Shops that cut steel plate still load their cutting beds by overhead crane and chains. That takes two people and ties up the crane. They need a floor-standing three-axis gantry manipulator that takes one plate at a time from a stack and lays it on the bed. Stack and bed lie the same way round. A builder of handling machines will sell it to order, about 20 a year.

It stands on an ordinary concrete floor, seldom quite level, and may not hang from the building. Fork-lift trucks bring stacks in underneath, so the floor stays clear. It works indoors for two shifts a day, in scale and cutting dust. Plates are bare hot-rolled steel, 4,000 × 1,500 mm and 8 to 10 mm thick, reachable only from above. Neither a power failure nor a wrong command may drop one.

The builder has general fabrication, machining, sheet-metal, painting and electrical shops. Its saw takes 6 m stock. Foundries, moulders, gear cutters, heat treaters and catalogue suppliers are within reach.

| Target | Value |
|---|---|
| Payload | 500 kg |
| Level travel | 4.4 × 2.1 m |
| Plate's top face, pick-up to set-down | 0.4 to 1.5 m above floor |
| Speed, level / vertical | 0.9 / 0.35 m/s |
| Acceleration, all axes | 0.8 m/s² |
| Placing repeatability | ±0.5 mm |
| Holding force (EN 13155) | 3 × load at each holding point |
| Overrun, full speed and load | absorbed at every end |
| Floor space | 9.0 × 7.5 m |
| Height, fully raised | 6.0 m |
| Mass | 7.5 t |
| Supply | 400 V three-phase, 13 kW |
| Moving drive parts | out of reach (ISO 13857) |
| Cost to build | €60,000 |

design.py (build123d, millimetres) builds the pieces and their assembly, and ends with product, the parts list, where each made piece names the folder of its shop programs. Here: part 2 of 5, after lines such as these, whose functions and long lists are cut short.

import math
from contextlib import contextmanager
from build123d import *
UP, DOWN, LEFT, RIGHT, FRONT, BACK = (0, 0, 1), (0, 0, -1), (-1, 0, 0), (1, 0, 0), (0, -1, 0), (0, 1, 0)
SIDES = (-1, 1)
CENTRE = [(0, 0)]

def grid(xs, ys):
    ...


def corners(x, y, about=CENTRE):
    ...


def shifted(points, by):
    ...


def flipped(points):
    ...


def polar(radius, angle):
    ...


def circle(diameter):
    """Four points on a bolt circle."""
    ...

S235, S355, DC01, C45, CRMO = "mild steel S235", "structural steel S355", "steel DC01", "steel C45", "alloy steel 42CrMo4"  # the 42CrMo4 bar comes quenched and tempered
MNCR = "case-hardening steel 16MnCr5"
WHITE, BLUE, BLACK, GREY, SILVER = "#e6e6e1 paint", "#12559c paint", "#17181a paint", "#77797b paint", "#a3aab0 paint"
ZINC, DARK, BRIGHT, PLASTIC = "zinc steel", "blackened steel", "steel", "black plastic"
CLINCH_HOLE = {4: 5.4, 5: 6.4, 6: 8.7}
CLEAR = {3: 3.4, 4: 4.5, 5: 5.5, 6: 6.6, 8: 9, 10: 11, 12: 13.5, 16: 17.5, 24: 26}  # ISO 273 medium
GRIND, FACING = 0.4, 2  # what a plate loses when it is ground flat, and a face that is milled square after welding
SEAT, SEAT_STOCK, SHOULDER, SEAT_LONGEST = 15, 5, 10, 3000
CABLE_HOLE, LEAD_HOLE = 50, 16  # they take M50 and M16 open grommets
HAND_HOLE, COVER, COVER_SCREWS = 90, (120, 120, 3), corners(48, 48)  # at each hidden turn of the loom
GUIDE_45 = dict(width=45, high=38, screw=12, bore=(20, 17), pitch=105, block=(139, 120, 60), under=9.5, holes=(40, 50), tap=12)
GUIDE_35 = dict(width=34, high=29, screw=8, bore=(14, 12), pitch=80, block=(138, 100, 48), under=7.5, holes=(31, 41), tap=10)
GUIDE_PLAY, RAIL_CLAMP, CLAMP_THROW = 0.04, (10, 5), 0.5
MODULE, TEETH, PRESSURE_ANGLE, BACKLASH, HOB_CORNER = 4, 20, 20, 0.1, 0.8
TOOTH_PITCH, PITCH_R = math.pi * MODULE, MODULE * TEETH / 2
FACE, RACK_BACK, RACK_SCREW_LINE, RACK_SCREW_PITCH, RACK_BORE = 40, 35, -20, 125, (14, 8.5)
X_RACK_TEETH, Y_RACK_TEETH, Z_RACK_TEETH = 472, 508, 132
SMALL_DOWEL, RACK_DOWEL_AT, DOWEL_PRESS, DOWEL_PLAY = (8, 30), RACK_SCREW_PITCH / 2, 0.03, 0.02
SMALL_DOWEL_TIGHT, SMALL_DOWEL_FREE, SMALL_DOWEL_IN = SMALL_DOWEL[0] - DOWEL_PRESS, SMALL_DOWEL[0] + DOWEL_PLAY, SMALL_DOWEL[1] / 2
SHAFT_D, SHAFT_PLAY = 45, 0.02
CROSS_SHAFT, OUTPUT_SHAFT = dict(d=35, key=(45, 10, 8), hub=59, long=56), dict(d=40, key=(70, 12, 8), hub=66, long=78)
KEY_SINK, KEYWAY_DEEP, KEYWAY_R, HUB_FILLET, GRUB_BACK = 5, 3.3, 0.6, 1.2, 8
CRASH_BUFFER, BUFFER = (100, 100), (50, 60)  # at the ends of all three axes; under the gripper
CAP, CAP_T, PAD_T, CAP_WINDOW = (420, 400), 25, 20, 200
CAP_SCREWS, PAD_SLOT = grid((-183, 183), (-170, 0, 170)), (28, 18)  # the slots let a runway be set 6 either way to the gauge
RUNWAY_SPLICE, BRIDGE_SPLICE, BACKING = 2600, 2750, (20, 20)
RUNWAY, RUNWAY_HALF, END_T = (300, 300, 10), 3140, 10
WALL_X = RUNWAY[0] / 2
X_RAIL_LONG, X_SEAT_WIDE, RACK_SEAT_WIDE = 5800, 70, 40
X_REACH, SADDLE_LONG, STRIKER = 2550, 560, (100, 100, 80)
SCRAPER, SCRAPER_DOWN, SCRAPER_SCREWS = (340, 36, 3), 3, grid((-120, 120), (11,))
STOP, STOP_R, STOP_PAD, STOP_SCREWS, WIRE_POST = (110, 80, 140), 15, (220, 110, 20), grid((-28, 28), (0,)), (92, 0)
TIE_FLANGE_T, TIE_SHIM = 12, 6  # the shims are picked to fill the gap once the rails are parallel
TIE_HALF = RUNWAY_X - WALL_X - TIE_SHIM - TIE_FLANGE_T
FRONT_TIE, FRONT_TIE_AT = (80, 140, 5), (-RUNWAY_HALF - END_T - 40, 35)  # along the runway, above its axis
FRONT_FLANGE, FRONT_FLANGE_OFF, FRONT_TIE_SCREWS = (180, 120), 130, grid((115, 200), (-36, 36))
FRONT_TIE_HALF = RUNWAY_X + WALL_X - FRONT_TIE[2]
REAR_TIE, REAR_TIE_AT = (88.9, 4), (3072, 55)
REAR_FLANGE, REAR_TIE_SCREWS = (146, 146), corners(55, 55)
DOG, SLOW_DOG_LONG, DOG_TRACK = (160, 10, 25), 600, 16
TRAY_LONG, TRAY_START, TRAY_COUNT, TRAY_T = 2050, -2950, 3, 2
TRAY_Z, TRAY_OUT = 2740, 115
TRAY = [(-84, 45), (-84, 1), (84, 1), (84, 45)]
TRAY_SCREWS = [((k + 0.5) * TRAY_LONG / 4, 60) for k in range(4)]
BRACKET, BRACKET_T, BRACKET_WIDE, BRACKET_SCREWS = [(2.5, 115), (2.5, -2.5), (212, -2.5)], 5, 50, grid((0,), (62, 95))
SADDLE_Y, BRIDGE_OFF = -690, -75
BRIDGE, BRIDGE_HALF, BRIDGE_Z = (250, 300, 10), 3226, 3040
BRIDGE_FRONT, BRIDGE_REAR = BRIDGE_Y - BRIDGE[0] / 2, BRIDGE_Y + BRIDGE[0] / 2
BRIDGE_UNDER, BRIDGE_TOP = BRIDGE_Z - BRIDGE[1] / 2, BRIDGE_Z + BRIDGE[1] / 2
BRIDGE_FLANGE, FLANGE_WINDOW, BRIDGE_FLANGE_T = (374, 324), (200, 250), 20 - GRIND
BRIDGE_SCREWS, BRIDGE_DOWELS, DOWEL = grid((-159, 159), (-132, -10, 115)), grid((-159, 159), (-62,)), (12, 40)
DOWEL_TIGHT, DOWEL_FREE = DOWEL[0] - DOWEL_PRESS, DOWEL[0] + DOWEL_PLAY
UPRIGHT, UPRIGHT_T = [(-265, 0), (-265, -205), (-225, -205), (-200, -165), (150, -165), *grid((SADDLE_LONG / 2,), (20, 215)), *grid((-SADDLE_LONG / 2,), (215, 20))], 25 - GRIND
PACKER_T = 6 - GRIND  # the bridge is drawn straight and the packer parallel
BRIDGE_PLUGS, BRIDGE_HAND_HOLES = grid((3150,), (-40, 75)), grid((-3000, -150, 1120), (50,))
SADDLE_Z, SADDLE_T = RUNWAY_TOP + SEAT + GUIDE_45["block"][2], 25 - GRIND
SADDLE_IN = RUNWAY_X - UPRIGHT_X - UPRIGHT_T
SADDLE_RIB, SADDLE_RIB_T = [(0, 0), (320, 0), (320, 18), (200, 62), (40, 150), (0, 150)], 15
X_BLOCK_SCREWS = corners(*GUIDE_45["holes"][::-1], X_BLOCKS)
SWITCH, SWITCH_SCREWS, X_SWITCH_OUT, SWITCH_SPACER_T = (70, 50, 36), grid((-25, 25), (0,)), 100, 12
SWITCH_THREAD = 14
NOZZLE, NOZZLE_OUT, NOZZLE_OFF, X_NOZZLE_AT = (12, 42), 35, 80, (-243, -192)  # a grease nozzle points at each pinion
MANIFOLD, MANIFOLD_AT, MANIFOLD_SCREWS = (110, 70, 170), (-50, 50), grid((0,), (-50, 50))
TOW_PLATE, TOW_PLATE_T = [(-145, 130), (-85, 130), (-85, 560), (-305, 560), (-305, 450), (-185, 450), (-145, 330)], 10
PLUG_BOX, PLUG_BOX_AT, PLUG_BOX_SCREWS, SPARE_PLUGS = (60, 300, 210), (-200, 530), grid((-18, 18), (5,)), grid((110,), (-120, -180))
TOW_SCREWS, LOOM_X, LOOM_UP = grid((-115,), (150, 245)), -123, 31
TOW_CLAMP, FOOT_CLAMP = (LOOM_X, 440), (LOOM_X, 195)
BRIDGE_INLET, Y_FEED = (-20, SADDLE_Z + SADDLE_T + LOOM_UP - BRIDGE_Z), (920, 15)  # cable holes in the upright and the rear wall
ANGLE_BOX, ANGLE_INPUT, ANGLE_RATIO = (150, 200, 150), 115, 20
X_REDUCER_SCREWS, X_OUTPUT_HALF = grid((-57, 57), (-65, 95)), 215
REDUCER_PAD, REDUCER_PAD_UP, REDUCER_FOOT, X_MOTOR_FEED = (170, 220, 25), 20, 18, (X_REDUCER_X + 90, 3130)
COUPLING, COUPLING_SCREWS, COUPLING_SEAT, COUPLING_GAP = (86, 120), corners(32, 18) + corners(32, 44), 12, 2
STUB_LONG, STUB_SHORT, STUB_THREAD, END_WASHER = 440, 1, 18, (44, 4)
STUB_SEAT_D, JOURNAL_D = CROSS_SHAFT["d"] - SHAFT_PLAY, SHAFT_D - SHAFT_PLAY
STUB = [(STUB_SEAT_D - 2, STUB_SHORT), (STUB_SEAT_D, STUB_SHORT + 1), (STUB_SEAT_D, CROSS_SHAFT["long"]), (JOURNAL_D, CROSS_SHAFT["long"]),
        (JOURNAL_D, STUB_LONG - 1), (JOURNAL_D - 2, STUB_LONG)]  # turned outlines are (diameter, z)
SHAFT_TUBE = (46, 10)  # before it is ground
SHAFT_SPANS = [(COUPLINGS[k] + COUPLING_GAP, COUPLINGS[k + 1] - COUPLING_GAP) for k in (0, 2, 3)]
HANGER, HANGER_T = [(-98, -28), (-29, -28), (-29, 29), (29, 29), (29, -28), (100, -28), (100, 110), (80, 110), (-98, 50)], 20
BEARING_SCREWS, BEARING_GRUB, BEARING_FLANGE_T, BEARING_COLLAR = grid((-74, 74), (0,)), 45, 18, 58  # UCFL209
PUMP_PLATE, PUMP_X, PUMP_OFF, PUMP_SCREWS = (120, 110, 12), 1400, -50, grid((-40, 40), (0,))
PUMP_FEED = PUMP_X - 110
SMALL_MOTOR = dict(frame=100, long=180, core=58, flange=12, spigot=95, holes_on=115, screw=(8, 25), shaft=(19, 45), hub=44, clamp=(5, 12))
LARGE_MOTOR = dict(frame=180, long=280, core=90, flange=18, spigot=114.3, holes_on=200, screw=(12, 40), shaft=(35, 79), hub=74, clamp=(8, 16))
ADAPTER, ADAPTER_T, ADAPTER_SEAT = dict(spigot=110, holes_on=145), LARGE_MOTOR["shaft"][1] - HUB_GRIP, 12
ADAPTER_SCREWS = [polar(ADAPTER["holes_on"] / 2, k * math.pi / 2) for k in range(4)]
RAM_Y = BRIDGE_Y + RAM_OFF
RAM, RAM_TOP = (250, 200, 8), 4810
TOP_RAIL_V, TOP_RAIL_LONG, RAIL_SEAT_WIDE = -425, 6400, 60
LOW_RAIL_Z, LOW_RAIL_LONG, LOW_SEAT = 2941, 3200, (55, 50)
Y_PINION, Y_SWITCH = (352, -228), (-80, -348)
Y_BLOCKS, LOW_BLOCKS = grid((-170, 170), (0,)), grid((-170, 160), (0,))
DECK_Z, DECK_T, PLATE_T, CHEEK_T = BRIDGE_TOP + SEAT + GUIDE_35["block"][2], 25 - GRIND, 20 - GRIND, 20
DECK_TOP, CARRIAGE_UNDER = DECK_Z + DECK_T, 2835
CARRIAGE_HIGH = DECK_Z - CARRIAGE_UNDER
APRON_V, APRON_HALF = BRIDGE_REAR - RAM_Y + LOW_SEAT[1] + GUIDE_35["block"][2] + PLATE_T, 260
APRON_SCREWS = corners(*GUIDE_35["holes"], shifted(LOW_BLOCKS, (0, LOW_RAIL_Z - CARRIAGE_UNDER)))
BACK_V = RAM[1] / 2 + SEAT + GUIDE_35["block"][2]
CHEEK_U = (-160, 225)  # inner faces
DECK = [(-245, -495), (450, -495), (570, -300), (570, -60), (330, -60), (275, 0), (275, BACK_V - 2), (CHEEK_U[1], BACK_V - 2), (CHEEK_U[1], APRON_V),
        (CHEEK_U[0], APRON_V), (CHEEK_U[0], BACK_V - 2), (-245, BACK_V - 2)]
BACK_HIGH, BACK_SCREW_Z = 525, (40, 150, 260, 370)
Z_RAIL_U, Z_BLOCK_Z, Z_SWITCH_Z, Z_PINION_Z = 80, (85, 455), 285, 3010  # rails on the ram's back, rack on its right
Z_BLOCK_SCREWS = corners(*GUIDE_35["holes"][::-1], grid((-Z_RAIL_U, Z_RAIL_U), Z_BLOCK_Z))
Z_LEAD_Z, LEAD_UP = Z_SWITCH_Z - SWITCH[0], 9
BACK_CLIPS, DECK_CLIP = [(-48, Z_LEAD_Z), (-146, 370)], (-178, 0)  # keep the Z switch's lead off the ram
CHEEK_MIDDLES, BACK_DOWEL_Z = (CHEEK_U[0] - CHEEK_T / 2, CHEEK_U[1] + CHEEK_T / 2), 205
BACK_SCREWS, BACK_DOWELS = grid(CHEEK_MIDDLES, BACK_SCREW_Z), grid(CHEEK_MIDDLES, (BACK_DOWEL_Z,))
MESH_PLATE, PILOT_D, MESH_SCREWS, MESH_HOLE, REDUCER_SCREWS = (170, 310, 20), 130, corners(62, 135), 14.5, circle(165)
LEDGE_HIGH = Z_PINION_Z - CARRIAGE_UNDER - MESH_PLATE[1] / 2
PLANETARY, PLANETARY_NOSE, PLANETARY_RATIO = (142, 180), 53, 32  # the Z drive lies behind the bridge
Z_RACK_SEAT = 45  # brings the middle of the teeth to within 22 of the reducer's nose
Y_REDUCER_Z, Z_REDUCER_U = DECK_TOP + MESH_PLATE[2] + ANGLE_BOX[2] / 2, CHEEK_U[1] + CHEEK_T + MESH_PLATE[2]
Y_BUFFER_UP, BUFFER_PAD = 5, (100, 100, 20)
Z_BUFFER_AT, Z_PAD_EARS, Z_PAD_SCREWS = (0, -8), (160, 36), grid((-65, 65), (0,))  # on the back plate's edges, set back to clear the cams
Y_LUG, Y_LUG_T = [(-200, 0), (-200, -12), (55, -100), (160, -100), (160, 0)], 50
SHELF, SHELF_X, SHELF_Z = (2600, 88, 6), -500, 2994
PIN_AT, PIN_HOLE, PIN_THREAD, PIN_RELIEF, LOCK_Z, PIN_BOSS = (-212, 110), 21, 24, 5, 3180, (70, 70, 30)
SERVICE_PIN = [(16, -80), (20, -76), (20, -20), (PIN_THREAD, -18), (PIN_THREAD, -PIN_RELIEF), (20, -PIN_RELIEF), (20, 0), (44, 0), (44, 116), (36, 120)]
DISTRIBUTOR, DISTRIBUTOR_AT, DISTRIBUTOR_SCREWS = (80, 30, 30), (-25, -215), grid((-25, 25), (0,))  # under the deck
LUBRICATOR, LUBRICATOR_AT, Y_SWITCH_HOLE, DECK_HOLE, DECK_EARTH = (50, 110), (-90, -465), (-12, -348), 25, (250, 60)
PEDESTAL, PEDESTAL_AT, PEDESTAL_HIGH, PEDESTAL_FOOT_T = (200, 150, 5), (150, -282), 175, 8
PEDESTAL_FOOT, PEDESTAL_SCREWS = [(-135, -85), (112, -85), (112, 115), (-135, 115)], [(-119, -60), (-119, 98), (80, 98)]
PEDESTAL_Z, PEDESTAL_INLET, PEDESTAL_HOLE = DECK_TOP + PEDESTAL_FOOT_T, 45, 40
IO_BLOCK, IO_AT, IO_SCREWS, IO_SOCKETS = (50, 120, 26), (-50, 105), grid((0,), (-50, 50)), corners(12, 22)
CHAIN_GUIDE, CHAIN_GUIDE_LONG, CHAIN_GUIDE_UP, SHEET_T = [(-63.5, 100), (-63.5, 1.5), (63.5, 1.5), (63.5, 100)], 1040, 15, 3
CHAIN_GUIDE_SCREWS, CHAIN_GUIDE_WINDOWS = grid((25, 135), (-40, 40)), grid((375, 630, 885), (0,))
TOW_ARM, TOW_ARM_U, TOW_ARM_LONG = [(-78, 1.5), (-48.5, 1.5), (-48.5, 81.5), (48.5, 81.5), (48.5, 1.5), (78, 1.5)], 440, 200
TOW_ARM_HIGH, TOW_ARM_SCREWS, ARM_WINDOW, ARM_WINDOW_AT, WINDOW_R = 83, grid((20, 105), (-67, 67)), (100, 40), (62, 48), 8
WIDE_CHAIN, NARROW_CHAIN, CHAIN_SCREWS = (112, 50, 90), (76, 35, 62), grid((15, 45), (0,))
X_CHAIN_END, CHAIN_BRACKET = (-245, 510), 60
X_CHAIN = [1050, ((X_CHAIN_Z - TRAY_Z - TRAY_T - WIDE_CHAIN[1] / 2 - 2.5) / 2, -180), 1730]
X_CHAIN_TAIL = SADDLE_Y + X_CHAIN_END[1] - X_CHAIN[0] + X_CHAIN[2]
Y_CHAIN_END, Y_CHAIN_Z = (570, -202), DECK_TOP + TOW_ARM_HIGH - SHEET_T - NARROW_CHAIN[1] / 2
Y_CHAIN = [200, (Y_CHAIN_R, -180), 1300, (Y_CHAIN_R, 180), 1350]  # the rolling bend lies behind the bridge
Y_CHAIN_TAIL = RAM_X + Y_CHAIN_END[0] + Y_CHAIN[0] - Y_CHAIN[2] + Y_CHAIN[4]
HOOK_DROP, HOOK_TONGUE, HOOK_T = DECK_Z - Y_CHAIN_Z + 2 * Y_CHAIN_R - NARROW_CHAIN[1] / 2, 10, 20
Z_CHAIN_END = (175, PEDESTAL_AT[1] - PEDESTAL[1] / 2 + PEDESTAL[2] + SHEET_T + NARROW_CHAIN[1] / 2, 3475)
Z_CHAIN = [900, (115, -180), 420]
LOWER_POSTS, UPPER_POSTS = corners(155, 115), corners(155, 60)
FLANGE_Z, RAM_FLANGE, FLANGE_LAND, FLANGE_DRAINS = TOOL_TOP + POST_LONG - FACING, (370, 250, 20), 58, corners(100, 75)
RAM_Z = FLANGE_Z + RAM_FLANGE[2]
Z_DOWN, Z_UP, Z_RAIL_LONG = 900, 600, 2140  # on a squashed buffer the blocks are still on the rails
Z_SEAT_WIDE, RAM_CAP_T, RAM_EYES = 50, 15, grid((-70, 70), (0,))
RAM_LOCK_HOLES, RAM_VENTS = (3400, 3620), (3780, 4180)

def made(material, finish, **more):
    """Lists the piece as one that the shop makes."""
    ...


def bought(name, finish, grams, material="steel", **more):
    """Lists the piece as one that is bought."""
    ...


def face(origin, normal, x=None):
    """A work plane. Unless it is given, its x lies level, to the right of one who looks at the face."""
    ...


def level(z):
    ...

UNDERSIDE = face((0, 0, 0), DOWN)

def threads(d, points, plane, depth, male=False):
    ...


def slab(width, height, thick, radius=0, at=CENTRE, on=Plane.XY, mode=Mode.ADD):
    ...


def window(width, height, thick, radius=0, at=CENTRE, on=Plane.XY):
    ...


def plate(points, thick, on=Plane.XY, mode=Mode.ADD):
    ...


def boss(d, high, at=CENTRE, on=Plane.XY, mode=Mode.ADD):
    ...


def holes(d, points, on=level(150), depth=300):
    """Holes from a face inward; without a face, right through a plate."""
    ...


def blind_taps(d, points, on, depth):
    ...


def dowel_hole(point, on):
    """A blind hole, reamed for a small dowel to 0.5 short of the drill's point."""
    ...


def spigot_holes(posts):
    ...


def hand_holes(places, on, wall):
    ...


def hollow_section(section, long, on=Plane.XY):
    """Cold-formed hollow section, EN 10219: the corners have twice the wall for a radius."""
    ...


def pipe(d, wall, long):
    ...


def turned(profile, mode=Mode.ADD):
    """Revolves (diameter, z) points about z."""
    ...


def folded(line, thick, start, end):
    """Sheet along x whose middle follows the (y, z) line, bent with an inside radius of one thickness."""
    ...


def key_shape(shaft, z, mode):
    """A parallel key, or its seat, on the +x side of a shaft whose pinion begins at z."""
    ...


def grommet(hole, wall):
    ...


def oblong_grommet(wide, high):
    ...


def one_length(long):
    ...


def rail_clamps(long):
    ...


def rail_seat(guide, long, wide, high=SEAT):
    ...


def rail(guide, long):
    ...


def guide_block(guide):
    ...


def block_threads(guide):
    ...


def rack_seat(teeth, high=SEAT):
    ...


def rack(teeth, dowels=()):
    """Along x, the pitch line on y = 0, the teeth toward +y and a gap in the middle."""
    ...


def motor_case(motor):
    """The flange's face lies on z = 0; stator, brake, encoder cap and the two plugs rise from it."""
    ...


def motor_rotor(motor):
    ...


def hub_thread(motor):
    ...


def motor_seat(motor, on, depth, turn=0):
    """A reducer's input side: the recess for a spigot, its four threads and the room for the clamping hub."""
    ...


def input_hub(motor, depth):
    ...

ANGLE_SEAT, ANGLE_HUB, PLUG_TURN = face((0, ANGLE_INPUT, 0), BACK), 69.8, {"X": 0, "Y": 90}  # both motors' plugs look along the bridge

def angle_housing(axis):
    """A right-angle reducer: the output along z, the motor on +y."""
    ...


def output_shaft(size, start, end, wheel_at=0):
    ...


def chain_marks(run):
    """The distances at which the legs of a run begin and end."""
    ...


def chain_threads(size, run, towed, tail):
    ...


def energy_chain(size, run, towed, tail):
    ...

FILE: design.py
def backing_ring(section):
    wide, high = (size - 2 * section[2] for size in section[:2])  # the welder dresses it to fit the tube
    slab(wide, high, BACKING[1], section[2])
    window(wide - 2 * BACKING[0], high - 2 * BACKING[0], BACKING[1], section[2])


@made(S355, WHITE)
def make_runway_backing_ring():
    with BuildPart() as part:
        backing_ring(RUNWAY)
    return part.part


@made(S235, WHITE)
def make_hand_hole_cover():
    with BuildPart() as part:
        slab(*COVER, 10)
        holes(CLEAR[5], COVER_SCREWS)
    return part.part


@made(S235, WHITE)
def make_runway_end():
    with BuildPart() as part:
        slab(RUNWAY[0] - 6, RUNWAY[1] - 6, END_T, 17)
    return part.part


@made(S235, WHITE)
def make_runway_pad():
    with BuildPart() as part:
        slab(*CAP, PAD_T, 20)
        holes(CAP_WINDOW, CENTRE)
        window(*PAD_SLOT, PAD_T, 8, CAP_SCREWS)
    return part.part


@made(S235, WHITE)
def make_x_rail_seat():
    with BuildPart() as part:
        rail_seat(GUIDE_45, X_RAIL_LONG, X_SEAT_WIDE)
    return part.part


@made(S235, WHITE)
def make_x_rack_seat():
    with BuildPart() as part:
        rack_seat(X_RACK_TEETH)
    return part.part


@made(S235, WHITE)
def make_stop_pad():
    with BuildPart() as part:
        slab(*STOP_PAD, 8)
        holes(16, STOP_SCREWS)
        holes(10, [WIRE_POST])  # its screw holds the wire by which the runway is lined up
    return part.part


STOP_FACE = face((0, -STOP[1] / 2, STOP[2] - CRASH_BUFFER[0] / 2), FRONT)


@made(S235, GREY)
def make_end_stop():
    with BuildPart() as part:
        slab(*STOP, STOP_R)
        holes(CLEAR[16], STOP_SCREWS)
        blind_taps(12, CENTRE, STOP_FACE, 22)
    return part.part


def buffer(d, high, stud, long):
    turned([(0, -long), (stud, -long), (stud, 0), (d, 0), (d, high - 10), (d - 10, high), (0, high)])


@bought("cellular polyurethane buffer 100 x 100 on a steel plate with an M12 stud, 1,600 J and 50 kN at 63 mm", "black rubber", 620, "polyurethane", threads=threads(12, CENTRE, Plane.XY, 16, True))
def make_crash_buffer():
    with BuildPart() as part:
        buffer(*CRASH_BUFFER, 12, 16)
    return part.part


@made(S235, WHITE)
def make_switch_cam():
    with BuildPart() as part:
        slab(*DOG)  # milled with the rail seats, so that the switch passes 2 above it
    return part.part


@made(S235, WHITE)
def make_slowing_cam():
    with BuildPart() as part:
        slab(SLOW_DOG_LONG, *DOG[1:])
    return part.part


@bought("profile rail HGR45, butted to 5800, black chromed", DARK, 60400)
def make_x_rail():
    with BuildPart() as part:
        rail(GUIDE_45, X_RAIL_LONG)
    return part.part


@bought("ground rack, module 4, quality 6, C45 hardened, butted to 5931", DARK, 64300)
def make_x_rack():
    with BuildPart() as part:
        rack(X_RACK_TEETH)
    return part.part


@bought("flanged ball guide block HGW45CC, preloaded, with wipers", BRIGHT, 2790, threads=block_threads(GUIDE_45))
def make_large_guide_block():
    with BuildPart() as part:
        guide_block(GUIDE_45)
    return part.part


@made(S235, WHITE)
def make_front_tie():
    with BuildPart() as part:
        hollow_section(FRONT_TIE, FRONT_TIE_HALF)
    return part.part


@made(S235, WHITE)
def make_front_tie_end():
    with BuildPart() as part:
        slab(FRONT_TIE[0] - 2, FRONT_TIE[1] - 2, FRONT_TIE[2], 9)
        holes(6, [(0, 15 - FRONT_TIE[1] / 2)])  # vents the tube
    return part.part


@made(S235, WHITE)
def make_front_tie_flange():
    with BuildPart() as part:
        slab(*FRONT_FLANGE, TIE_FLANGE_T, at=[(FRONT_FLANGE_OFF, 0)])
        holes(CLEAR[10], FRONT_TIE_SCREWS)
    return part.part


@made(S235, WHITE)
def make_front_tie_shim():
    with BuildPart() as part:
        slab(*FRONT_FLANGE, TIE_SHIM, at=[(FRONT_FLANGE_OFF, 0)])
        holes(CLEAR[10], FRONT_TIE_SCREWS)
    return part.part


@made(S235, SILVER)
def make_rear_tie_shim():
    with BuildPart() as part:
        slab(*REAR_FLANGE, TIE_SHIM, 12)
        holes(CLEAR[10], REAR_TIE_SCREWS)
    return part.part


@made(S235, SILVER)
def make_rear_tie():
    with BuildPart() as part:
        pipe(*REAR_TIE, TIE_HALF)
    return part.part


@made(S235, SILVER)
def make_rear_tie_flange():
    with BuildPart() as part:
        slab(*REAR_FLANGE, TIE_FLANGE_T, 12)
        holes(CLEAR[10], REAR_TIE_SCREWS + CENTRE)  # the middle hole vents the tube
    return part.part


@made(S235, BLACK)
def make_tray_bracket():
    with BuildPart() as part:
        folded(BRACKET, BRACKET_T, -BRACKET_WIDE / 2, BRACKET_WIDE / 2)
        holes(CLEAR[8], BRACKET_SCREWS, Plane.XZ, BRACKET_T)
        holes(5, [(0, TRAY_OUT + TRAY_SCREWS[0][1])])
    return part.part


@made(DC01, WHITE)
def make_chain_tray():
    with BuildPart() as part:
        folded(TRAY, TRAY_T, 0.5, TRAY_LONG - 0.5)
        holes(CLEAR[5], TRAY_SCREWS)
        holes(CLEAR[6], shifted(CHAIN_SCREWS, ((X_CHAIN_TAIL - CHAIN_BRACKET - TRAY_START) % TRAY_LONG, -X_CHAIN_END[0] - WALL_X - TRAY_OUT)))
    return part.part


@bought("open rubber grommet for a 50 hole, 10 wall", "black rubber", 18, "rubber EPDM")
def make_grommet():
    with BuildPart() as part:
        grommet(CABLE_HOLE, RUNWAY[2])
    return part.part


@bought("open rubber grommet for a 90 hole, 10 wall", "black rubber", 32, "rubber EPDM")
def make_riser_grommet():
    with BuildPart() as part:
        grommet(HAND_HOLE, RUNWAY[2])
    return part.part


# ================================================================ Bridge and saddles


BRIDGE_FRONT_WALL, BRIDGE_REAR_WALL = Plane.XZ.offset(BRIDGE[0] / 2), Plane.XZ.offset(BRIDGE[2] - BRIDGE[0] / 2)


@made(S355, WHITE)
def make_left_bridge_tube():
    with BuildPart() as part:
        hollow_section(BRIDGE, -BRIDGE_HALF - BRIDGE_SPLICE, Plane.YZ.offset(BRIDGE_SPLICE))
        holes(CABLE_HOLE, shifted([X_MOTOR_FEED], (0, -BRIDGE_Z)), BRIDGE_FRONT_WALL, BRIDGE[2])
        holes(10, flipped(BRIDGE_PLUGS), BRIDGE_FRONT_WALL, BRIDGE[2])
        holes(CABLE_HOLE, [Y_FEED], BRIDGE_REAR_WALL, BRIDGE[2])
        hand_holes(BRIDGE_HAND_HOLES, BRIDGE_REAR_WALL, BRIDGE[2])
        holes(LEAD_HOLE, [(PUMP_FEED, PUMP_OFF)], level(BRIDGE[2] - BRIDGE[1] / 2), BRIDGE[2])
    return part.part


@made(S355, WHITE)
def make_right_bridge_tube():
    with BuildPart() as part:
        hollow_section(BRIDGE, BRIDGE_HALF - BRIDGE_SPLICE, Plane.YZ.offset(BRIDGE_SPLICE))
        holes(10, BRIDGE_PLUGS, BRIDGE_FRONT_WALL, BRIDGE[2])
    return part.part


@made(S355, WHITE)
def make_bridge_backing_ring():
    with BuildPart() as part:
        backing_ring(BRIDGE)
    return part.part


@made(S235, WHITE)
def make_bridge_packer():
    with BuildPart() as part:
        slab(*BRIDGE_FLANGE, PACKER_T, 10)
        window(*FLANGE_WINDOW, PACKER_T, 30)
        holes(CLEAR[16], BRIDGE_SCREWS)
        holes(CLEAR[DOWEL[0]], BRIDGE_DOWELS)
    return part.part


@made(S355, WHITE)
def make_bridge_flange():
    with BuildPart() as part:
        slab(*BRIDGE_FLANGE, BRIDGE_FLANGE_T, 10)
        window(*FLANGE_WINDOW, BRIDGE_FLANGE_T, 30)
        holes(16, BRIDGE_SCREWS)
        holes(DOWEL_TIGHT, BRIDGE_DOWELS)
    return part.part


@made(S235, WHITE)
def make_top_rail_seat():
    with BuildPart() as part:
        rail_seat(GUIDE_35, TOP_RAIL_LONG, RAIL_SEAT_WIDE)
        holes(5, rail_clamps(one_length(TOP_RAIL_LONG)))
    return part.part


@bought("eccentric clamp screw M5 x 10, which presses a profile rail against its shoulder", DARK, 4, threads=threads(5, CENTRE, Plane.XY, 10, True))
def make_rail_clamp():
    with BuildPart() as part:
        boss(*RAIL_CLAMP, [(0, CLAMP_THROW)])
        boss(5, -10)
        hexagon(4, -3, RAIL_CLAMP[1], Mode.SUBTRACT)
    return part.part


@made(S235, WHITE)
def make_y_rack_seat():
    with BuildPart() as part:
        rack_seat(Y_RACK_TEETH)
    return part.part


@made(S235, WHITE)
def make_low_rail_seat():
    with BuildPart() as part:
        rail_seat(GUIDE_35, LOW_RAIL_LONG, *LOW_SEAT)
    return part.part


@made(S235, WHITE)
def make_chain_shelf():
    with BuildPart() as part:
        slab(*SHELF)
        holes(CLEAR[6], shifted(CHAIN_SCREWS, (Y_CHAIN_TAIL - CHAIN_BRACKET - SHELF_X, RAM_Y + Y_CHAIN_END[1] - BRIDGE_REAR - SHELF[1] / 2)))
    return part.part


@made(S355, WHITE)
def make_y_stop_lug():
    with BuildPart() as part:
        plate(Y_LUG, Y_LUG_T)
    return part.part


PAD_EARTH = face((REDUCER_PAD[0] / 2, 100, REDUCER_PAD[2] / 2), RIGHT)


@made(S235, WHITE)
def make_reducer_pad():
    with BuildPart() as part:
        slab(*REDUCER_PAD, 10, [(0, REDUCER_PAD_UP)])
        holes(10, X_REDUCER_SCREWS)
        blind_taps(6, CENTRE, PAD_EARTH, 12)
    return part.part


@made(S235, WHITE)
def make_shaft_hanger():
    with BuildPart() as part:
        plate(HANGER, HANGER_T)
        holes(16, BEARING_SCREWS)
    return part.part


@made(S235, WHITE)
def make_pump_plate():
    with BuildPart() as part:
        slab(*PUMP_PLATE, 6)
        holes(8, PUMP_SCREWS)
    return part.part


def scraper_seat(side):
    return face((side * (WALL_X - SADDLE_IN) / 2, -SADDLE_LONG / 2, -SCRAPER_DOWN), FRONT)


def saddle_foot(side):
    slab(SADDLE_IN + WALL_X, SADDLE_LONG, SADDLE_T, 10, [(side * (WALL_X - SADDLE_IN) / 2, 0)])
    holes(CLEAR[12], X_BLOCK_SCREWS)
    blind_taps(6, SCRAPER_SCREWS, scraper_seat(side), 12)


@made(S235, WHITE)
def make_rail_scraper():
    with BuildPart() as part:
        slab(*SCRAPER, 3)  # passes 1 above the rail and pushes off what has fallen on it
        holes(CLEAR[6], SCRAPER_SCREWS)
    return part.part


@made(S355, BLUE)
def make_left_saddle_foot():
    with BuildPart() as part:
        saddle_foot(-1)
        holes(CLEAR[8], TOW_SCREWS)
        holes(8, [FOOT_CLAMP])
        holes(CLEAR[5], [(-X_SWITCH_OUT, x) for x, _ in SWITCH_SCREWS])
    return part.part


@made(S355, BLUE)
def make_right_saddle_foot():
    with BuildPart() as part:
        saddle_foot(1)
        holes(8, shifted(MANIFOLD_SCREWS, MANIFOLD_AT))
    return part.part


@made(S355, BLUE)
def make_saddle_upright():
    with BuildPart() as part:
        plate(UPRIGHT, UPRIGHT_T)
        holes(CABLE_HOLE, [BRIDGE_INLET])
        holes(6, [X_NOZZLE_AT])
        holes(CLEAR[16], shifted(BRIDGE_SCREWS, (BRIDGE_OFF, 0)))
        holes(DOWEL_FREE, shifted(BRIDGE_DOWELS, (BRIDGE_OFF, 0)))
    return part.part


@made(S355, BLUE)
def make_saddle_rib():
    with BuildPart() as part:
        plate(SADDLE_RIB, SADDLE_RIB_T)
    return part.part


@made(S235, BLUE)
def make_striker():
    with BuildPart() as part:
        slab(*STRIKER)  # keeps the carriage off the rear tie when the buffer is squashed
    return part.part


@made(S235, BLACK)
def make_tow_plate():
    with BuildPart() as part:
        plate(TOW_PLATE, TOW_PLATE_T)
        holes(8, TOW_SCREWS + [TOW_CLAMP])
        holes(CLEAR[6], [(X_CHAIN_END[0], X_CHAIN_END[1] - x) for x, _ in CHAIN_SCREWS] + shifted(PLUG_BOX_SCREWS, PLUG_BOX_AT))
    return part.part


PLUG_BOX_SIDE = face((-PLUG_BOX[0] / 2, 0, 0), LEFT)


@bought("terminal box IP65 300 x 210 x 60, 400 V, with keyed plug connectors for ten cables in and out and two spare sockets", WHITE, 2800, "aluminium",
        threads=threads(6, PLUG_BOX_SCREWS, Plane.XY, 14) + threads(24, SPARE_PLUGS, PLUG_BOX_SIDE, 30))
def make_plug_box():
    with BuildPart() as part:
        slab(*PLUG_BOX[:2], -PLUG_BOX[2], 6)  # the chains' cables are unplugged here when they are renewed
        holes(6, PLUG_BOX_SCREWS, Plane.XY, 14)
        holes(24, SPARE_PLUGS, PLUG_BOX_SIDE, 30)
    return part.part


@bought("hooded blanking plug for a spare socket, M24", PLASTIC, 150, "PA6-GF30", threads=threads(24, CENTRE, Plane.XY, 24, True))
def make_spare_plug():
    with BuildPart() as part:
        turned([(0, -24), (24, -24), (24, 0), (50, 0), (50, 25), (40, 32), (40, 100), (48, 106), (48, 135), (20, 175), (0, 175)])
    return part.part


@bought("rubber-lined pipe clip 44 with an M8 stud", ZINC, 60, threads=threads(8, CENTRE, Plane.XY, 9, True))
def make_loom_clamp():
    with BuildPart() as part:
        boss(52, 20, [(0, LOOM_UP)], Plane.XZ.offset(-10))
        turned([(0, -9), (8, -9), (8, 0), (16, 0), (16, 8), (0, 8)])
        holes(44, [(0, LOOM_UP)], Plane.XZ.offset(10), 20)
    return part.part


@bought("open rubber grommet for a 50 hole, 25 wall", "black rubber", 26, "rubber EPDM")
def make_saddle_grommet():
    with BuildPart() as part:
        grommet(CABLE_HOLE, UPRIGHT_T)
    return part.part


@bought("open rubber grommet for a 16 hole, 10 wall", "black rubber", 3, "rubber EPDM")
def make_pump_grommet():
    with BuildPart() as part:
        grommet(LEAD_HOLE, BRIDGE[2])
    return part.part


@made(S235, ZINC)
def make_switch_spacer():
    with BuildPart() as part:
        slab(*SWITCH[:2], SWITCH_SPACER_T, 4)
        holes(CLEAR[5], SWITCH_SCREWS)
    return part.part


@bought("inductive three-track position switch, 4 mm range, 24 V 0.5 W (two limits and slow-down)", PLASTIC, 220, "aluminium", threads=threads(5, SWITCH_SCREWS, UNDERSIDE, SWITCH_THREAD))
def make_position_switch():
    with BuildPart() as part:
        slab(*SWITCH, 4)
        holes(5, SWITCH_SCREWS, UNDERSIDE, SWITCH_THREAD)
        holes(12, grid((0,), (-DOG_TRACK, 0, DOG_TRACK)), level(SWITCH[2]), 0.4)
    return part.part


@bought("polyurethane buffer 50 x 60, 92 Shore A, on a steel plate with an M10 stud", "black rubber", 190, "polyurethane", threads=threads(10, CENTRE, Plane.XY, 10, True))
def make_buffer():
    with BuildPart() as part:
        buffer(*BUFFER, 10, 10)
    return part.part


@bought("profile rail HGR35, butted to 6400", BRIGHT, 40300)
def make_top_rail():
    with BuildPart() as part:
        rail(GUIDE_35, TOP_RAIL_LONG)
    return part.part


@bought("profile rail HGR35, butted to 3200", BRIGHT, 20200)
def make_low_rail():
    with BuildPart() as part:
        rail(GUIDE_35, LOW_RAIL_LONG)
    return part.part


@bought("ground rack, module 4, quality 6, C45 hardened, butted to 6384", DARK, 69200)
def make_y_rack():
    with BuildPart() as part:
        rack(Y_RACK_TEETH)
    return part.part


@bought("long flanged ball guide block HGW35HC, preloaded, with wipers", DARK, 2060, threads=block_threads(GUIDE_35))
def make_guide_block():
    with BuildPart() as part:
        guide_block(GUIDE_35)
    return part.part


@bought("progressive grease distributor, three outlets", BLACK, 2400, "aluminium", threads=threads(10, CENTRE, level(MANIFOLD[2]), 14))
def make_grease_manifold():
    with BuildPart() as part:
        slab(*MANIFOLD, 6)
        slab(60, 124, 8, 6)
        holes(CLEAR[8], MANIFOLD_SCREWS)
        holes(10, CENTRE, level(MANIFOLD[2]), 14)
    return part.part


@bought("progressive grease distributor, ten outlets", "aluminium", 190, "aluminium", threads=threads(5, DISTRIBUTOR_SCREWS, UNDERSIDE, SWITCH_THREAD))
def make_grease_distributor():
    with BuildPart() as part:
        slab(*DISTRIBUTOR, 2)
        holes(5, DISTRIBUTOR_SCREWS, UNDERSIDE, SWITCH_THREAD)
    return part.part


@bought("grease nozzle for open gears, on a swivel elbow with an M6 stud", ZINC, 40, threads=threads(6, CENTRE, Plane.XY, 10, True))
def make_grease_nozzle():
    with BuildPart() as part:
        turned([(0, -10), (6, -10), (6, 0), (NOZZLE[0], 0), NOZZLE, (0, NOZZLE[1])])
        boss(5, NOZZLE_OFF - PITCH_R - MODULE - 3, [(0, NOZZLE_OUT)], Plane.YZ)
    return part.part


@bought("automatic grease cartridge, 120 cm3, M10 stud", "aluminium", 260, "aluminium", threads=threads(10, CENTRE, Plane.XY, 10, True))
def make_lubricator():
    d, high = LUBRICATOR
    with BuildPart() as part:
        turned([(0, -10), (10, -10), (10, 0), (24, 0), (24, 8), (d, 16), (d, high - 4), (d - 8, high), (0, high)])
    return part.part


@bought("electric grease pump 24 V 15 W, 400 cm3, three metered outlets, with level switch", BLUE, 1500, "aluminium")
def make_grease_pump():
    with BuildPart() as part:
        slab(110, 40, 8, 5)
        slab(50, 150, 75, 5, [(0, 55)])
        window(50, 110, 30, at=[(0, 75)])
        boss(60, 200, [(120, 62)], Plane.YZ.offset(-100))
        holes(CLEAR[8], PUMP_SCREWS, level(8), 8)
    return part.part

# ================================================================ Drives


def tooth_flank():
    """(radius, angle from the tooth's middle) up one flank: the fillet that the hob's corner leaves, then the involute."""
    alpha, depth = math.radians(PRESSURE_ANGLE), 1.25 * MODULE - HOB_CORNER
    base, half = PITCH_R * math.cos(alpha), TOOTH_PITCH / 4 - BACKLASH / 2
    corner, root = half + depth * math.tan(alpha) + HOB_CORNER / math.cos(alpha), []
    for s in (0.85 * depth / math.tan(alpha) * k / 8 for k in range(9)):
        out = 1 + HOB_CORNER / math.hypot(s, depth)
        x, y = s * out, PITCH_R - depth * out
        root.append((math.hypot(x, y), (corner + s) / PITCH_R - math.atan2(x, y)))
    tip_roll = math.sqrt(((PITCH_R + MODULE) / base) ** 2 - 1)
    flank = [(base * math.hypot(1, t), half / PITCH_R + math.tan(alpha) - alpha - t + math.atan(t)) for t in (tip_roll * k / 8 for k in range(2, 9))]
    return root, root[-1:] + flank


def pinion(shaft):
    d, hub, long = shaft["d"], shaft["hub"], shaft["long"]
    (root, flank), step, keyway = tooth_flank(), 2 * math.pi / TEETH, d / 2 + KEYWAY_DEEP
    (tip_r, tip_a), (root_r, root_a) = flank[-1], root[0]
    with BuildSketch() as teeth:
        with BuildLine():
            for k in range(TEETH):
                for curve in (root, flank):
                    for side in SIDES:
                        Spline(*[polar(r, k * step + side * a) for r, a in curve])
                ThreePointArc(*[polar(tip_r, k * step + a) for a in (-tip_a, 0, tip_a)])
                ThreePointArc(*[polar(root_r, k * step + a) for a in (root_a, step / 2, step - root_a)])
        make_face()
    extrude(teeth.sketch, FACE, dir=UP)
    with BuildSketch(Plane.XZ) as collar:
        Polygon((0, 1), (root_r - 0.5, 1), (root_r - 0.5, FACE), (hub / 2, FACE), (hub / 2, long - 1), (hub / 2 - 1, long), (0, long), align=None)
        fillet(collar.vertices().sort_by_distance((hub / 2, FACE))[0], HUB_FILLET)
    revolve(collar.sketch.faces(), Axis.Z)
    turned([(0, 0), (d, 0), (d, long - 1), (d + 2, long), (0, long)], Mode.SUBTRACT)
    window(keyway, shaft["key"][1], long, KEYWAY_R, [(keyway / 2, 0)])
    holes(8, [(0, long - GRUB_BACK)], face((-hub / 2, 0, 0), LEFT), hub / 2)


@made(CRMO, DARK)
def make_pinion():
    with BuildPart() as part:
        pinion(CROSS_SHAFT)
    return part.part


@made(MNCR, DARK)
def make_reducer_pinion():
    with BuildPart() as part:
        pinion(OUTPUT_SHAFT)
    return part.part


@bought("parallel key DIN 6885 A 10x8x45", BRIGHT, 27)
def make_key():
    with BuildPart() as part:
        key_shape(CROSS_SHAFT, 0, Mode.ADD)
        chamfer(part.faces().sort_by(Axis.X)[-1].edges(), 0.5)
    return part.part


@bought("parallel key DIN 6885 A 12x8x70", BRIGHT, 50)
def make_reducer_key():
    with BuildPart() as part:
        key_shape(OUTPUT_SHAFT, 0, Mode.ADD)
        chamfer(part.faces().sort_by(Axis.X)[-1].edges(), 0.5)
    return part.part


@made(C45, SILVER)
def make_pinion_stub():
    with BuildPart() as part:
        turned([(0, STUB_SHORT), *STUB, (0, STUB_LONG)])
        key_shape(CROSS_SHAFT, 0, Mode.SUBTRACT)
        blind_taps(8, CENTRE, UNDERSIDE.offset(-STUB_SHORT), STUB_THREAD)
    return part.part


@made(S235, ZINC)
def make_end_washer():
    with BuildPart() as part:
        boss(*END_WASHER)  # draws the pinion against the stub's shoulder
        holes(CLEAR[8], CENTRE)
    return part.part


def shaft_tube(span):
    bore = SHAFT_TUBE[0] - 2 * SHAFT_TUBE[1]
    pipe(JOURNAL_D, (JOURNAL_D - bore) / 2, span[1] - span[0])


@made(S355, GREY)
def make_left_shaft_tube():
    with BuildPart() as part:
        shaft_tube(SHAFT_SPANS[0])
    return part.part


@made(S355, GREY)
def make_middle_shaft_tube():
    with BuildPart() as part:
        shaft_tube(SHAFT_SPANS[1])
    return part.part


@made(S355, GREY)
def make_right_shaft_tube():
    with BuildPart() as part:
        shaft_tube(SHAFT_SPANS[2])
    return part.part


def coupling_half(tapped):
    d, long = COUPLING
    boss(d, long, on=level(-long / 2))
    holes(JOURNAL_D, CENTRE)
    window(d, d, long, at=[(0, 1 - d / 2)], on=level(-long / 2))
    holes(8 if tapped else CLEAR[8], COUPLING_SCREWS, Plane.XZ, d)
    if not tapped:
        holes(14, COUPLING_SCREWS, Plane.XZ.offset(-COUPLING_SEAT), d)


COUPLING_THREADS = threads(8, COUPLING_SCREWS, face((0, 1, 0), FRONT), 22)


@bought("split clamp coupling, bore 45: tapped half", DARK, 1900, threads=COUPLING_THREADS)
def make_coupling_shell():
    with BuildPart() as part:
        coupling_half(True)
    return part.part


@bought("split clamp coupling, bore 45: counterbored half", DARK, 1750)
def make_coupling_cap():
    with BuildPart() as part:
        coupling_half(False)
    return part.part


@bought("split clamp coupling, bore 45, painted: tapped half", WHITE, 1900, threads=COUPLING_THREADS)
def make_end_coupling_shell():
    with BuildPart() as part:
        coupling_half(True)
    return part.part


@bought("split clamp coupling, bore 45, painted: counterbored half", WHITE, 1750)
def make_end_coupling_cap():
    with BuildPart() as part:
        coupling_half(False)
    return part.part


@bought("flange bearing unit UCFL209", WHITE, 1300, "cast iron")
def make_bearing_housing():
    with BuildPart() as part:
        with BuildSketch():
            Polygon((-82, -18), (-24, -48), (24, -48), (82, -18), (82, 18), (24, 48), (-24, 48), (-82, 18), align=None)
            with Locations(*BEARING_SCREWS):
                Circle(20)
        extrude(amount=BEARING_FLANGE_T)
        boss(108, 38)
        turned([(0, 0), (60, 0), (60, 10.95), (70.06, 10.95), (70.06, 33.05), (60, 33.05), (60, 38), (0, 38)], Mode.SUBTRACT)
        holes(19, BEARING_SCREWS)
    return part.part


COLLAR_SIDE = face((-BEARING_COLLAR / 2, 0, BEARING_GRUB), LEFT)


@bought("flange bearing unit UCFL209", BRIGHT, 700, threads=threads(8, CENTRE, COLLAR_SIDE, (BEARING_COLLAR - SHAFT_D) / 2))
def make_bearing_ring():
    with BuildPart() as part:
        turned([(SHAFT_D, 3), (BEARING_COLLAR, 3), (BEARING_COLLAR, 11), (70, 11), (70, 33), (BEARING_COLLAR, 33), (BEARING_COLLAR, 52), (SHAFT_D, 52)])
        holes(8, CENTRE, COLLAR_SIDE, BEARING_COLLAR / 2)
    return part.part


X_REDUCER = "right-angle hypoid servo reducer 20:1, 300 N m, two output shafts, lip seals"
Y_REDUCER = "right-angle hypoid servo reducer 20:1, 300 N m, keyed output shaft, lip seals"
Z_REDUCER = "planetary reducer 142, two stages, 32:1, 800 N m, 1280 N m peak, taper roller bearings for 18 kN radial in a long nose, lip seals"
SERVO = "AC servo motor 400 V 2.6 kW, 5 N m, 5000 rpm, 100 frame, high-inertia rotor 12 kg cm2, spring-applied 9 N m brake, multi-turn absolute encoder"
BRAKE_SERVO = "AC servo motor 400 V 7.5 kW, 23.9 N m, 3000 rpm, 180 frame, spring-applied 50 N m brake, multi-turn absolute encoder"
PLANETARY_SEAT, PLANETARY_HUB = face((0, 0, PLANETARY[1]), UP, (1, -1, 0)), 99.8


@bought(X_REDUCER, WHITE, 9500, "aluminium", threads=threads(8, circle(SMALL_MOTOR["holes_on"]), ANGLE_SEAT, 20))
def make_x_reducer_housing():
    front = face((-ANGLE_BOX[0] / 2, 0, 0), LEFT, UP)
    with BuildPart() as part:
        angle_housing("X")
        holes(SHAFT_D + 0.06, CENTRE)
        holes(CLEAR[10], X_REDUCER_SCREWS, front, ANGLE_BOX[0])
        holes(17.5, X_REDUCER_SCREWS, front, ANGLE_BOX[0] - REDUCER_FOOT)
    return part.part


@bought(X_REDUCER, BRIGHT, 6800)
def make_x_reducer_output():
    with BuildPart() as part:
        output_shaft(SHAFT_D, -X_OUTPUT_HALF, X_OUTPUT_HALF)
    return part.part


@bought(X_REDUCER, BRIGHT, 600, threads=hub_thread(SMALL_MOTOR))
def make_x_reducer_input():
    with BuildPart() as part:
        input_hub(SMALL_MOTOR, ANGLE_HUB)
    return part.part


@bought(Y_REDUCER, WHITE, 9500, "aluminium", threads=threads(8, circle(SMALL_MOTOR["holes_on"]), ANGLE_SEAT, 20))
def make_y_reducer_housing():
    with BuildPart() as part:
        angle_housing("Y")
        boss(PILOT_D - 0.04, -12, on=level(-ANGLE_BOX[2] / 2))
        holes(OUTPUT_SHAFT["d"] + 0.06, CENTRE, level(61), 200)
        holes(CLEAR[10], REDUCER_SCREWS)
        holes(17.5, REDUCER_SCREWS, level(ANGLE_BOX[2] / 2), ANGLE_BOX[2] - REDUCER_FOOT)
    return part.part


@bought(Y_REDUCER, BRIGHT, 3200)
def make_y_reducer_output():
    tip = BRIDGE_TOP + SEAT - Y_REDUCER_Z
    with BuildPart() as part:
        output_shaft(OUTPUT_SHAFT["d"], tip, 60)
        key_shape(OUTPUT_SHAFT, tip, Mode.SUBTRACT)
    return part.part


@bought(Y_REDUCER, BRIGHT, 600, threads=hub_thread(SMALL_MOTOR))
def make_y_reducer_input():
    with BuildPart() as part:
        input_hub(SMALL_MOTOR, ANGLE_HUB)
    return part.part


@bought(Z_REDUCER, GREY, 14000, threads=threads(8, circle(ADAPTER["holes_on"]), PLANETARY_SEAT, 20))
def make_z_reducer_housing():
    size, long = PLANETARY
    with BuildPart() as part:
        slab(size, size, REDUCER_FOOT, 8)
        boss(size - 4, long - 40)
        slab(size - 12, size - 12, -40, 8, on=PLANETARY_SEAT)
        boss(PILOT_D - 0.04, -PLANETARY_NOSE)
        motor_seat(LARGE_MOTOR | ADAPTER, PLANETARY_SEAT, PLANETARY_HUB)
        holes(91, CENTRE, level(80.1), 40.2)
        holes(OUTPUT_SHAFT["d"] + 0.06, CENTRE, level(60), 200)
        holes(CLEAR[10], REDUCER_SCREWS, level(REDUCER_FOOT), REDUCER_FOOT)
    return part.part


@bought(Z_REDUCER, BRIGHT, 3200)
def make_z_reducer_output():
    tip = RAM[0] / 2 + Z_RACK_SEAT + FACE - OUTPUT_SHAFT["long"] - Z_REDUCER_U
    with BuildPart() as part:
        output_shaft(OUTPUT_SHAFT["d"], tip, 70, 60)
        key_shape(OUTPUT_SHAFT, tip, Mode.SUBTRACT)
    return part.part


@bought(Z_REDUCER, BRIGHT, 1900, threads=hub_thread(LARGE_MOTOR))
def make_z_reducer_input():
    with BuildPart() as part:
        input_hub(LARGE_MOTOR, PLANETARY_HUB)
    return part.part


@bought("adapter plate of the Z reducer's maker for a 180 flange", GREY, 2500, "aluminium", threads=threads(12, circle(LARGE_MOTOR["holes_on"]), level(ADAPTER_T), ADAPTER_T))
def make_motor_adapter():
    with BuildPart() as part:
        slab(LARGE_MOTOR["frame"], LARGE_MOTOR["frame"], ADAPTER_T, 6)
        boss(ADAPTER["spigot"] - 0.04, -3)
        holes(LARGE_MOTOR["spigot"], CENTRE, level(ADAPTER_T), 4)
        holes(60, CENTRE)
        holes(12, circle(LARGE_MOTOR["holes_on"]))
        holes(CLEAR[8], ADAPTER_SCREWS)
        holes(15, ADAPTER_SCREWS, level(ADAPTER_T), ADAPTER_T - ADAPTER_SEAT)
    return part.part


@bought(SERVO, "aluminium", 6300, "aluminium")
def make_servo_motor():
    with BuildPart() as part:
        motor_case(SMALL_MOTOR)
    return part.part


@bought(SERVO, BRIGHT, 2950)
def make_servo_rotor():
    with BuildPart() as part:
        motor_rotor(SMALL_MOTOR)
    return part.part


@bought(BRAKE_SERVO, BLACK, 23000, "aluminium")
def make_brake_motor():
    with BuildPart() as part:
        motor_case(LARGE_MOTOR)
    return part.part


@bought(BRAKE_SERVO, BRIGHT, 11000)
def make_brake_motor_rotor():
    with BuildPart() as part:
        motor_rotor(LARGE_MOTOR)
    return part.part


X_LINKS, Z_LINKS = (WIDE_CHAIN, X_CHAIN, [(0, -1)], 1), (NARROW_CHAIN, Z_CHAIN, [(0, 1)], 1)
Y_LINKS = (NARROW_CHAIN, Y_CHAIN, [(0, 1), (chain_marks(Y_CHAIN)[2] + Y_CHAIN[0] - CHAIN_BRACKET, -1)], -1)


@bought("energy chain 100 x 42, R165, 3.3 m, steel brackets with strain relief combs", PLASTIC, 7650, "PA6-GF30", threads=chain_threads(*X_LINKS))
def make_x_chain():
    with BuildPart() as part:
        energy_chain(*X_LINKS)
    return part.part


@bought("energy chain 64 x 27, R80, 3.35 m, first links reversed, steel brackets with strain relief combs", PLASTIC, 3600, "PA6-GF30", threads=chain_threads(*Y_LINKS))
def make_y_chain():
    with BuildPart() as part:
        energy_chain(*Y_LINKS)
    return part.part


@bought("energy chain 64 x 27, R115, 1.7 m, steel brackets with strain relief combs", PLASTIC, 1850, "PA6-GF30", threads=chain_threads(*Z_LINKS))
def make_z_chain():
    with BuildPart() as part:
        energy_chain(*Z_LINKS)
    return part.part


# ================================================================ Carriage


@made(S355, BLACK, threads=threads(PIN_THREAD, [PIN_AT], level(DECK_T), DECK_T))
def make_carriage_deck():
    with BuildPart() as part:
        plate(DECK, DECK_T)
        holes(PILOT_D + 6, [Y_PINION])
        holes(DECK_HOLE, [Y_SWITCH_HOLE])
        holes(CLEAR[10], corners(*GUIDE_35["holes"], shifted(Y_BLOCKS, (0, TOP_RAIL_V))))
        holes(12, shifted(MESH_SCREWS, Y_PINION))
        holes(10, [LUBRICATOR_AT])
        holes(8, shifted(PEDESTAL_SCREWS, PEDESTAL_AT))
        holes(6, shifted(TOW_ARM_SCREWS, (TOW_ARM_U, Y_CHAIN_END[1])) + shifted([Y_PINION], (NOZZLE_OFF, 0)) + [DECK_EARTH])
        holes(CLEAR[5], shifted(SWITCH_SCREWS, Y_SWITCH) + shifted(DISTRIBUTOR_SCREWS, DISTRIBUTOR_AT))
        holes(5, [DECK_CLIP])
        holes(PIN_THREAD, [PIN_AT])
    return part.part


@made(S355, BLACK)
def make_carriage_apron():
    with BuildPart() as part:
        slab(2 * APRON_HALF, CARRIAGE_HIGH, PLATE_T, at=[(0, CARRIAGE_HIGH / 2)])
        window(220, 180, PLATE_T, 40, [(30, 260)])
        holes(CLEAR[10], APRON_SCREWS)
    return part.part


@made(S355, BLACK)
def make_buffer_pad():
    with BuildPart() as part:
        slab(*BUFFER_PAD, 6)
        holes(12, CENTRE)
    return part.part


@made(S355, BLACK)
def make_pin_boss():
    with BuildPart() as part:
        slab(*PIN_BOSS)  # carries the service pin to within 5 of the ram
        holes(PIN_HOLE, CENTRE)
    return part.part


@made(S355, BLACK)
def make_mesh_ledge():
    with BuildPart() as part:
        slab(MESH_PLATE[0], LEDGE_HIGH, MESH_PLATE[2])  # the Z mesh plate stands on it with the ram's whole weight
    return part.part


@made(S355, BLACK)
def make_chain_hook():
    with BuildPart() as part:
        plate([(-50, 0), (-50, -HOOK_DROP), (65, -HOOK_DROP), (65, HOOK_TONGUE - HOOK_DROP), (-5, HOOK_TONGUE - HOOK_DROP), (-5, 0)], HOOK_T)  # holds the Y chain's reversed bend
        holes(CLEAR[6], shifted(CHAIN_SCREWS, (0, HOOK_T / 2)), Plane.XZ.offset(HOOK_DROP), HOOK_TONGUE)
    return part.part


def carriage_cheek():
    """Its rear edge is faced and drilled after welding, square to the deck."""
    edge = Plane((BACK_V, 0, CHEEK_T / 2), DOWN, RIGHT)
    plate([(APRON_V, 0), (BACK_V, 0), (BACK_V, CARRIAGE_HIGH), (APRON_V, CARRIAGE_HIGH)], CHEEK_T)
    blind_taps(10, grid((0,), BACK_SCREW_Z), edge, 22)
    dowel_hole((0, BACK_DOWEL_Z), edge)


@made(S355, BLACK)
def make_left_cheek():
    with BuildPart() as part:
        carriage_cheek()
        window(150, 200, CHEEK_T, 40, [(10, 170)])
        holes(PIN_THREAD, [(0, LOCK_Z - CARRIAGE_UNDER)])
    return part.part


@made(S355, BLACK)
def make_right_cheek():
    axis = (0, Z_PINION_Z - CARRIAGE_UNDER)
    with BuildPart() as part:
        carriage_cheek()
        holes(PILOT_D + 6, [axis])
        holes(12, shifted(MESH_SCREWS, axis))
        holes(6, shifted([axis], (0, NOZZLE_OFF)))
    return part.part


@made(S355, BLACK)
def make_carriage_back():
    with BuildPart() as part:
        slab(CHEEK_U[1] - CHEEK_U[0] + 2 * CHEEK_T + 16, BACK_HIGH, PLATE_T, 12, [(sum(CHEEK_U) / 2, BACK_HIGH / 2)])
        holes(CLEAR[10], Z_BLOCK_SCREWS + BACK_SCREWS)
        holes(SMALL_DOWEL_FREE, BACK_DOWELS)
        holes(CLEAR[5], [(0, Z_SWITCH_Z + x) for x, _ in SWITCH_SCREWS])
        holes(5, BACK_CLIPS)
        for y, way in ((0, FRONT), (BACK_HIGH, BACK)):
            blind_taps(10, Z_PAD_SCREWS, face((0, y, PLATE_T / 2), way), 18)
    return part.part


@made(S355, BLACK)
def make_z_buffer_pad():
    with BuildPart() as part:
        slab(*BUFFER_PAD, 6, [Z_BUFFER_AT])
        slab(*Z_PAD_EARS, BUFFER_PAD[2], 6)
        holes(12, [Z_BUFFER_AT])
        holes(CLEAR[10], Z_PAD_SCREWS)
    return part.part


@made(S355, BLACK)
def make_mesh_plate():
    with BuildPart() as part:
        slab(*MESH_PLATE, 12)
        turned([(0, 0), (PILOT_D, 0), (PILOT_D, MESH_PLATE[2] - 1), (PILOT_D + 2, MESH_PLATE[2]), (0, MESH_PLATE[2])], Mode.SUBTRACT)  # the reducer's pilot
        holes(10, REDUCER_SCREWS)
        holes(MESH_HOLE, MESH_SCREWS)  # wide holes let the fitter set the backlash
    return part.part


@made(CRMO, DARK, threads=threads(PIN_THREAD, CENTRE, level(-PIN_RELIEF), -SERVICE_PIN[3][1] - PIN_RELIEF, True))
def make_service_pin():
    with BuildPart() as part:
        turned([(0, SERVICE_PIN[0][1]), *SERVICE_PIN, (0, SERVICE_PIN[-1][1])])
    return part.part


@made(S235, WHITE)
def make_pedestal():
    front, rear = Plane.XZ.offset(PEDESTAL[1] / 2), Plane.XZ.offset(PEDESTAL[2] - PEDESTAL[1] / 2)
    chain_u = Z_CHAIN_END[0] - PEDESTAL_AT[0]
    with BuildPart() as part:
        hollow_section(PEDESTAL, PEDESTAL_HIGH)
        holes(CLEAR[6], [(chain_u + y, CHAIN_GUIDE_UP + x) for x, y in CHAIN_GUIDE_SCREWS], front, PEDESTAL[2])
        holes(PEDESTAL_HOLE, [(chain_u, PEDESTAL_INLET)], rear, PEDESTAL[2])
        holes(5, shifted(IO_SCREWS, IO_AT), rear, PEDESTAL[2])
    return part.part


@made(S235, WHITE)
def make_pedestal_foot():
    with BuildPart() as part:
        plate(PEDESTAL_FOOT, PEDESTAL_FOOT_T)
        holes(CLEAR[8], PEDESTAL_SCREWS)
    return part.part


@made(S235, WHITE)
def make_pedestal_lid():
    x, y = PEDESTAL[0] / 2 - 3, PEDESTAL[1] / 2 - 3
    with BuildPart() as part:
        plate([(-x, -y), (-43, -y), (-43, 34), (x, 34), (x, y), (-x, y)], SHEET_T)
    return part.part


@made(S235, BLUE)
def make_chain_guide():
    with BuildPart() as part:
        folded(CHAIN_GUIDE, SHEET_T, 0, CHAIN_GUIDE_LONG)
        window(240, 64, SHEET_T, 6, CHAIN_GUIDE_WINDOWS)
        holes(CLINCH_HOLE[6], CHAIN_GUIDE_SCREWS)
        holes(CLEAR[6], shifted(CHAIN_SCREWS, (Z_CHAIN_END[2] - PEDESTAL_Z - CHAIN_GUIDE_UP, 0)))
    return part.part


@made(S235, WHITE)
def make_tow_arm():
    with BuildPart() as part:
        folded(TOW_ARM, SHEET_T, 0, TOW_ARM_LONG)
        window(*ARM_WINDOW, -60, WINDOW_R, [ARM_WINDOW_AT], Plane.XZ)  # cable window
        holes(CLEAR[6], TOW_ARM_SCREWS + shifted(CHAIN_SCREWS, (Y_CHAIN_END[0] - TOW_ARM_U, 0)))
    return part.part


@bought("cable clip 5 with an M5 stud", PLASTIC, 3, "PA6", threads=threads(5, CENTRE, Plane.XY, 10, True))
def make_lead_clip():
    with BuildPart() as part:
        boss(10, 8, [(0, LEAD_UP)], Plane.XZ.offset(-4))
        turned([(0, -10), (5, -10), (5, 0), (10, 0), (10, 5.5), (0, 5.5)])
        holes(5, [(0, LEAD_UP)], Plane.XZ.offset(4), 8)
    return part.part


@bought("oblong rubber grommet 100 x 40, 3 wall", "black rubber", 6, "rubber EPDM")
def make_arm_grommet():
    with BuildPart() as part:
        oblong_grommet(*ARM_WINDOW)
    return part.part


@bought("open rubber grommet for a 25 hole, 25 wall", "black rubber", 8, "rubber EPDM")
def make_deck_grommet():
    with BuildPart() as part:
        grommet(DECK_HOLE, DECK_T)
    return part.part


@bought("open rubber grommet for a 40 hole, 5 wall", "black rubber", 6, "rubber EPDM")
def make_pedestal_grommet():
    with BuildPart() as part:
        grommet(PEDESTAL_HOLE, PEDESTAL[2])
    return part.part


@bought("fieldbus input and output block IP67, 24 V 2 W, 12 inputs, 4 outputs of 0.5 A; three 8-pole M12 sockets and a 12-pole M23 socket", PLASTIC, 300, "PA6-GF30")
def make_sensor_hub():
    with BuildPart() as part:
        slab(*IO_BLOCK[:2], 10, 6)
        slab(IO_BLOCK[0], 84, IO_BLOCK[2] - 8, 4)
        boss(23, IO_BLOCK[2], IO_SOCKETS[:1])
        boss(14, IO_BLOCK[2], IO_SOCKETS[1:])
        holes(CLEAR[5], IO_SCREWS)
    return part.part


# ================================================================ Ram


@made(S355, BLUE)
def make_ram():
    left = face((-RAM[0] / 2, 0, -RAM_Z), LEFT)
    with BuildPart() as part:
        hollow_section(RAM, RAM_TOP - RAM_Z)
        holes(PIN_HOLE, grid((0,), RAM_LOCK_HOLES), left, RAM[2])  # for the service pin
        holes(14, grid((0,), RAM_VENTS), left, RAM[2])
    return part.part


@made(S355, BLUE)
def make_ram_flange():
    with BuildPart() as part:
        slab(*RAM_FLANGE, 15)
        window(2 * FLANGE_LAND, RAM_FLANGE[1], FACING, at=[(side * RAM_FLANGE[0] / 2, 0) for side in SIDES])  # the posts' lands, milled square to the rails
        holes(6, FLANGE_DRAINS)
        holes(125, CENTRE)
        spigot_holes(UPPER_POSTS)
    return part.part


@made(S235, BLUE)
def make_ram_cap():
    with BuildPart() as part:
        slab(RAM[0] - 4, RAM[1] - 4, RAM_CAP_T, 14)
        holes(10, RAM_EYES)
    return part.part


@made(S235, BLUE)
def make_z_rail_seat():
    with BuildPart() as part:
        rail_seat(GUIDE_35, Z_RAIL_LONG, Z_SEAT_WIDE)
    return part.part


@made(S235, BLUE)
def make_z_rack_seat():
    with BuildPart() as part:
        rack_seat(Z_RACK_TEETH, Z_RACK_SEAT)
        dowel_hole((-RACK_DOWEL_AT, 0), level(Z_RACK_SEAT))
    return part.part
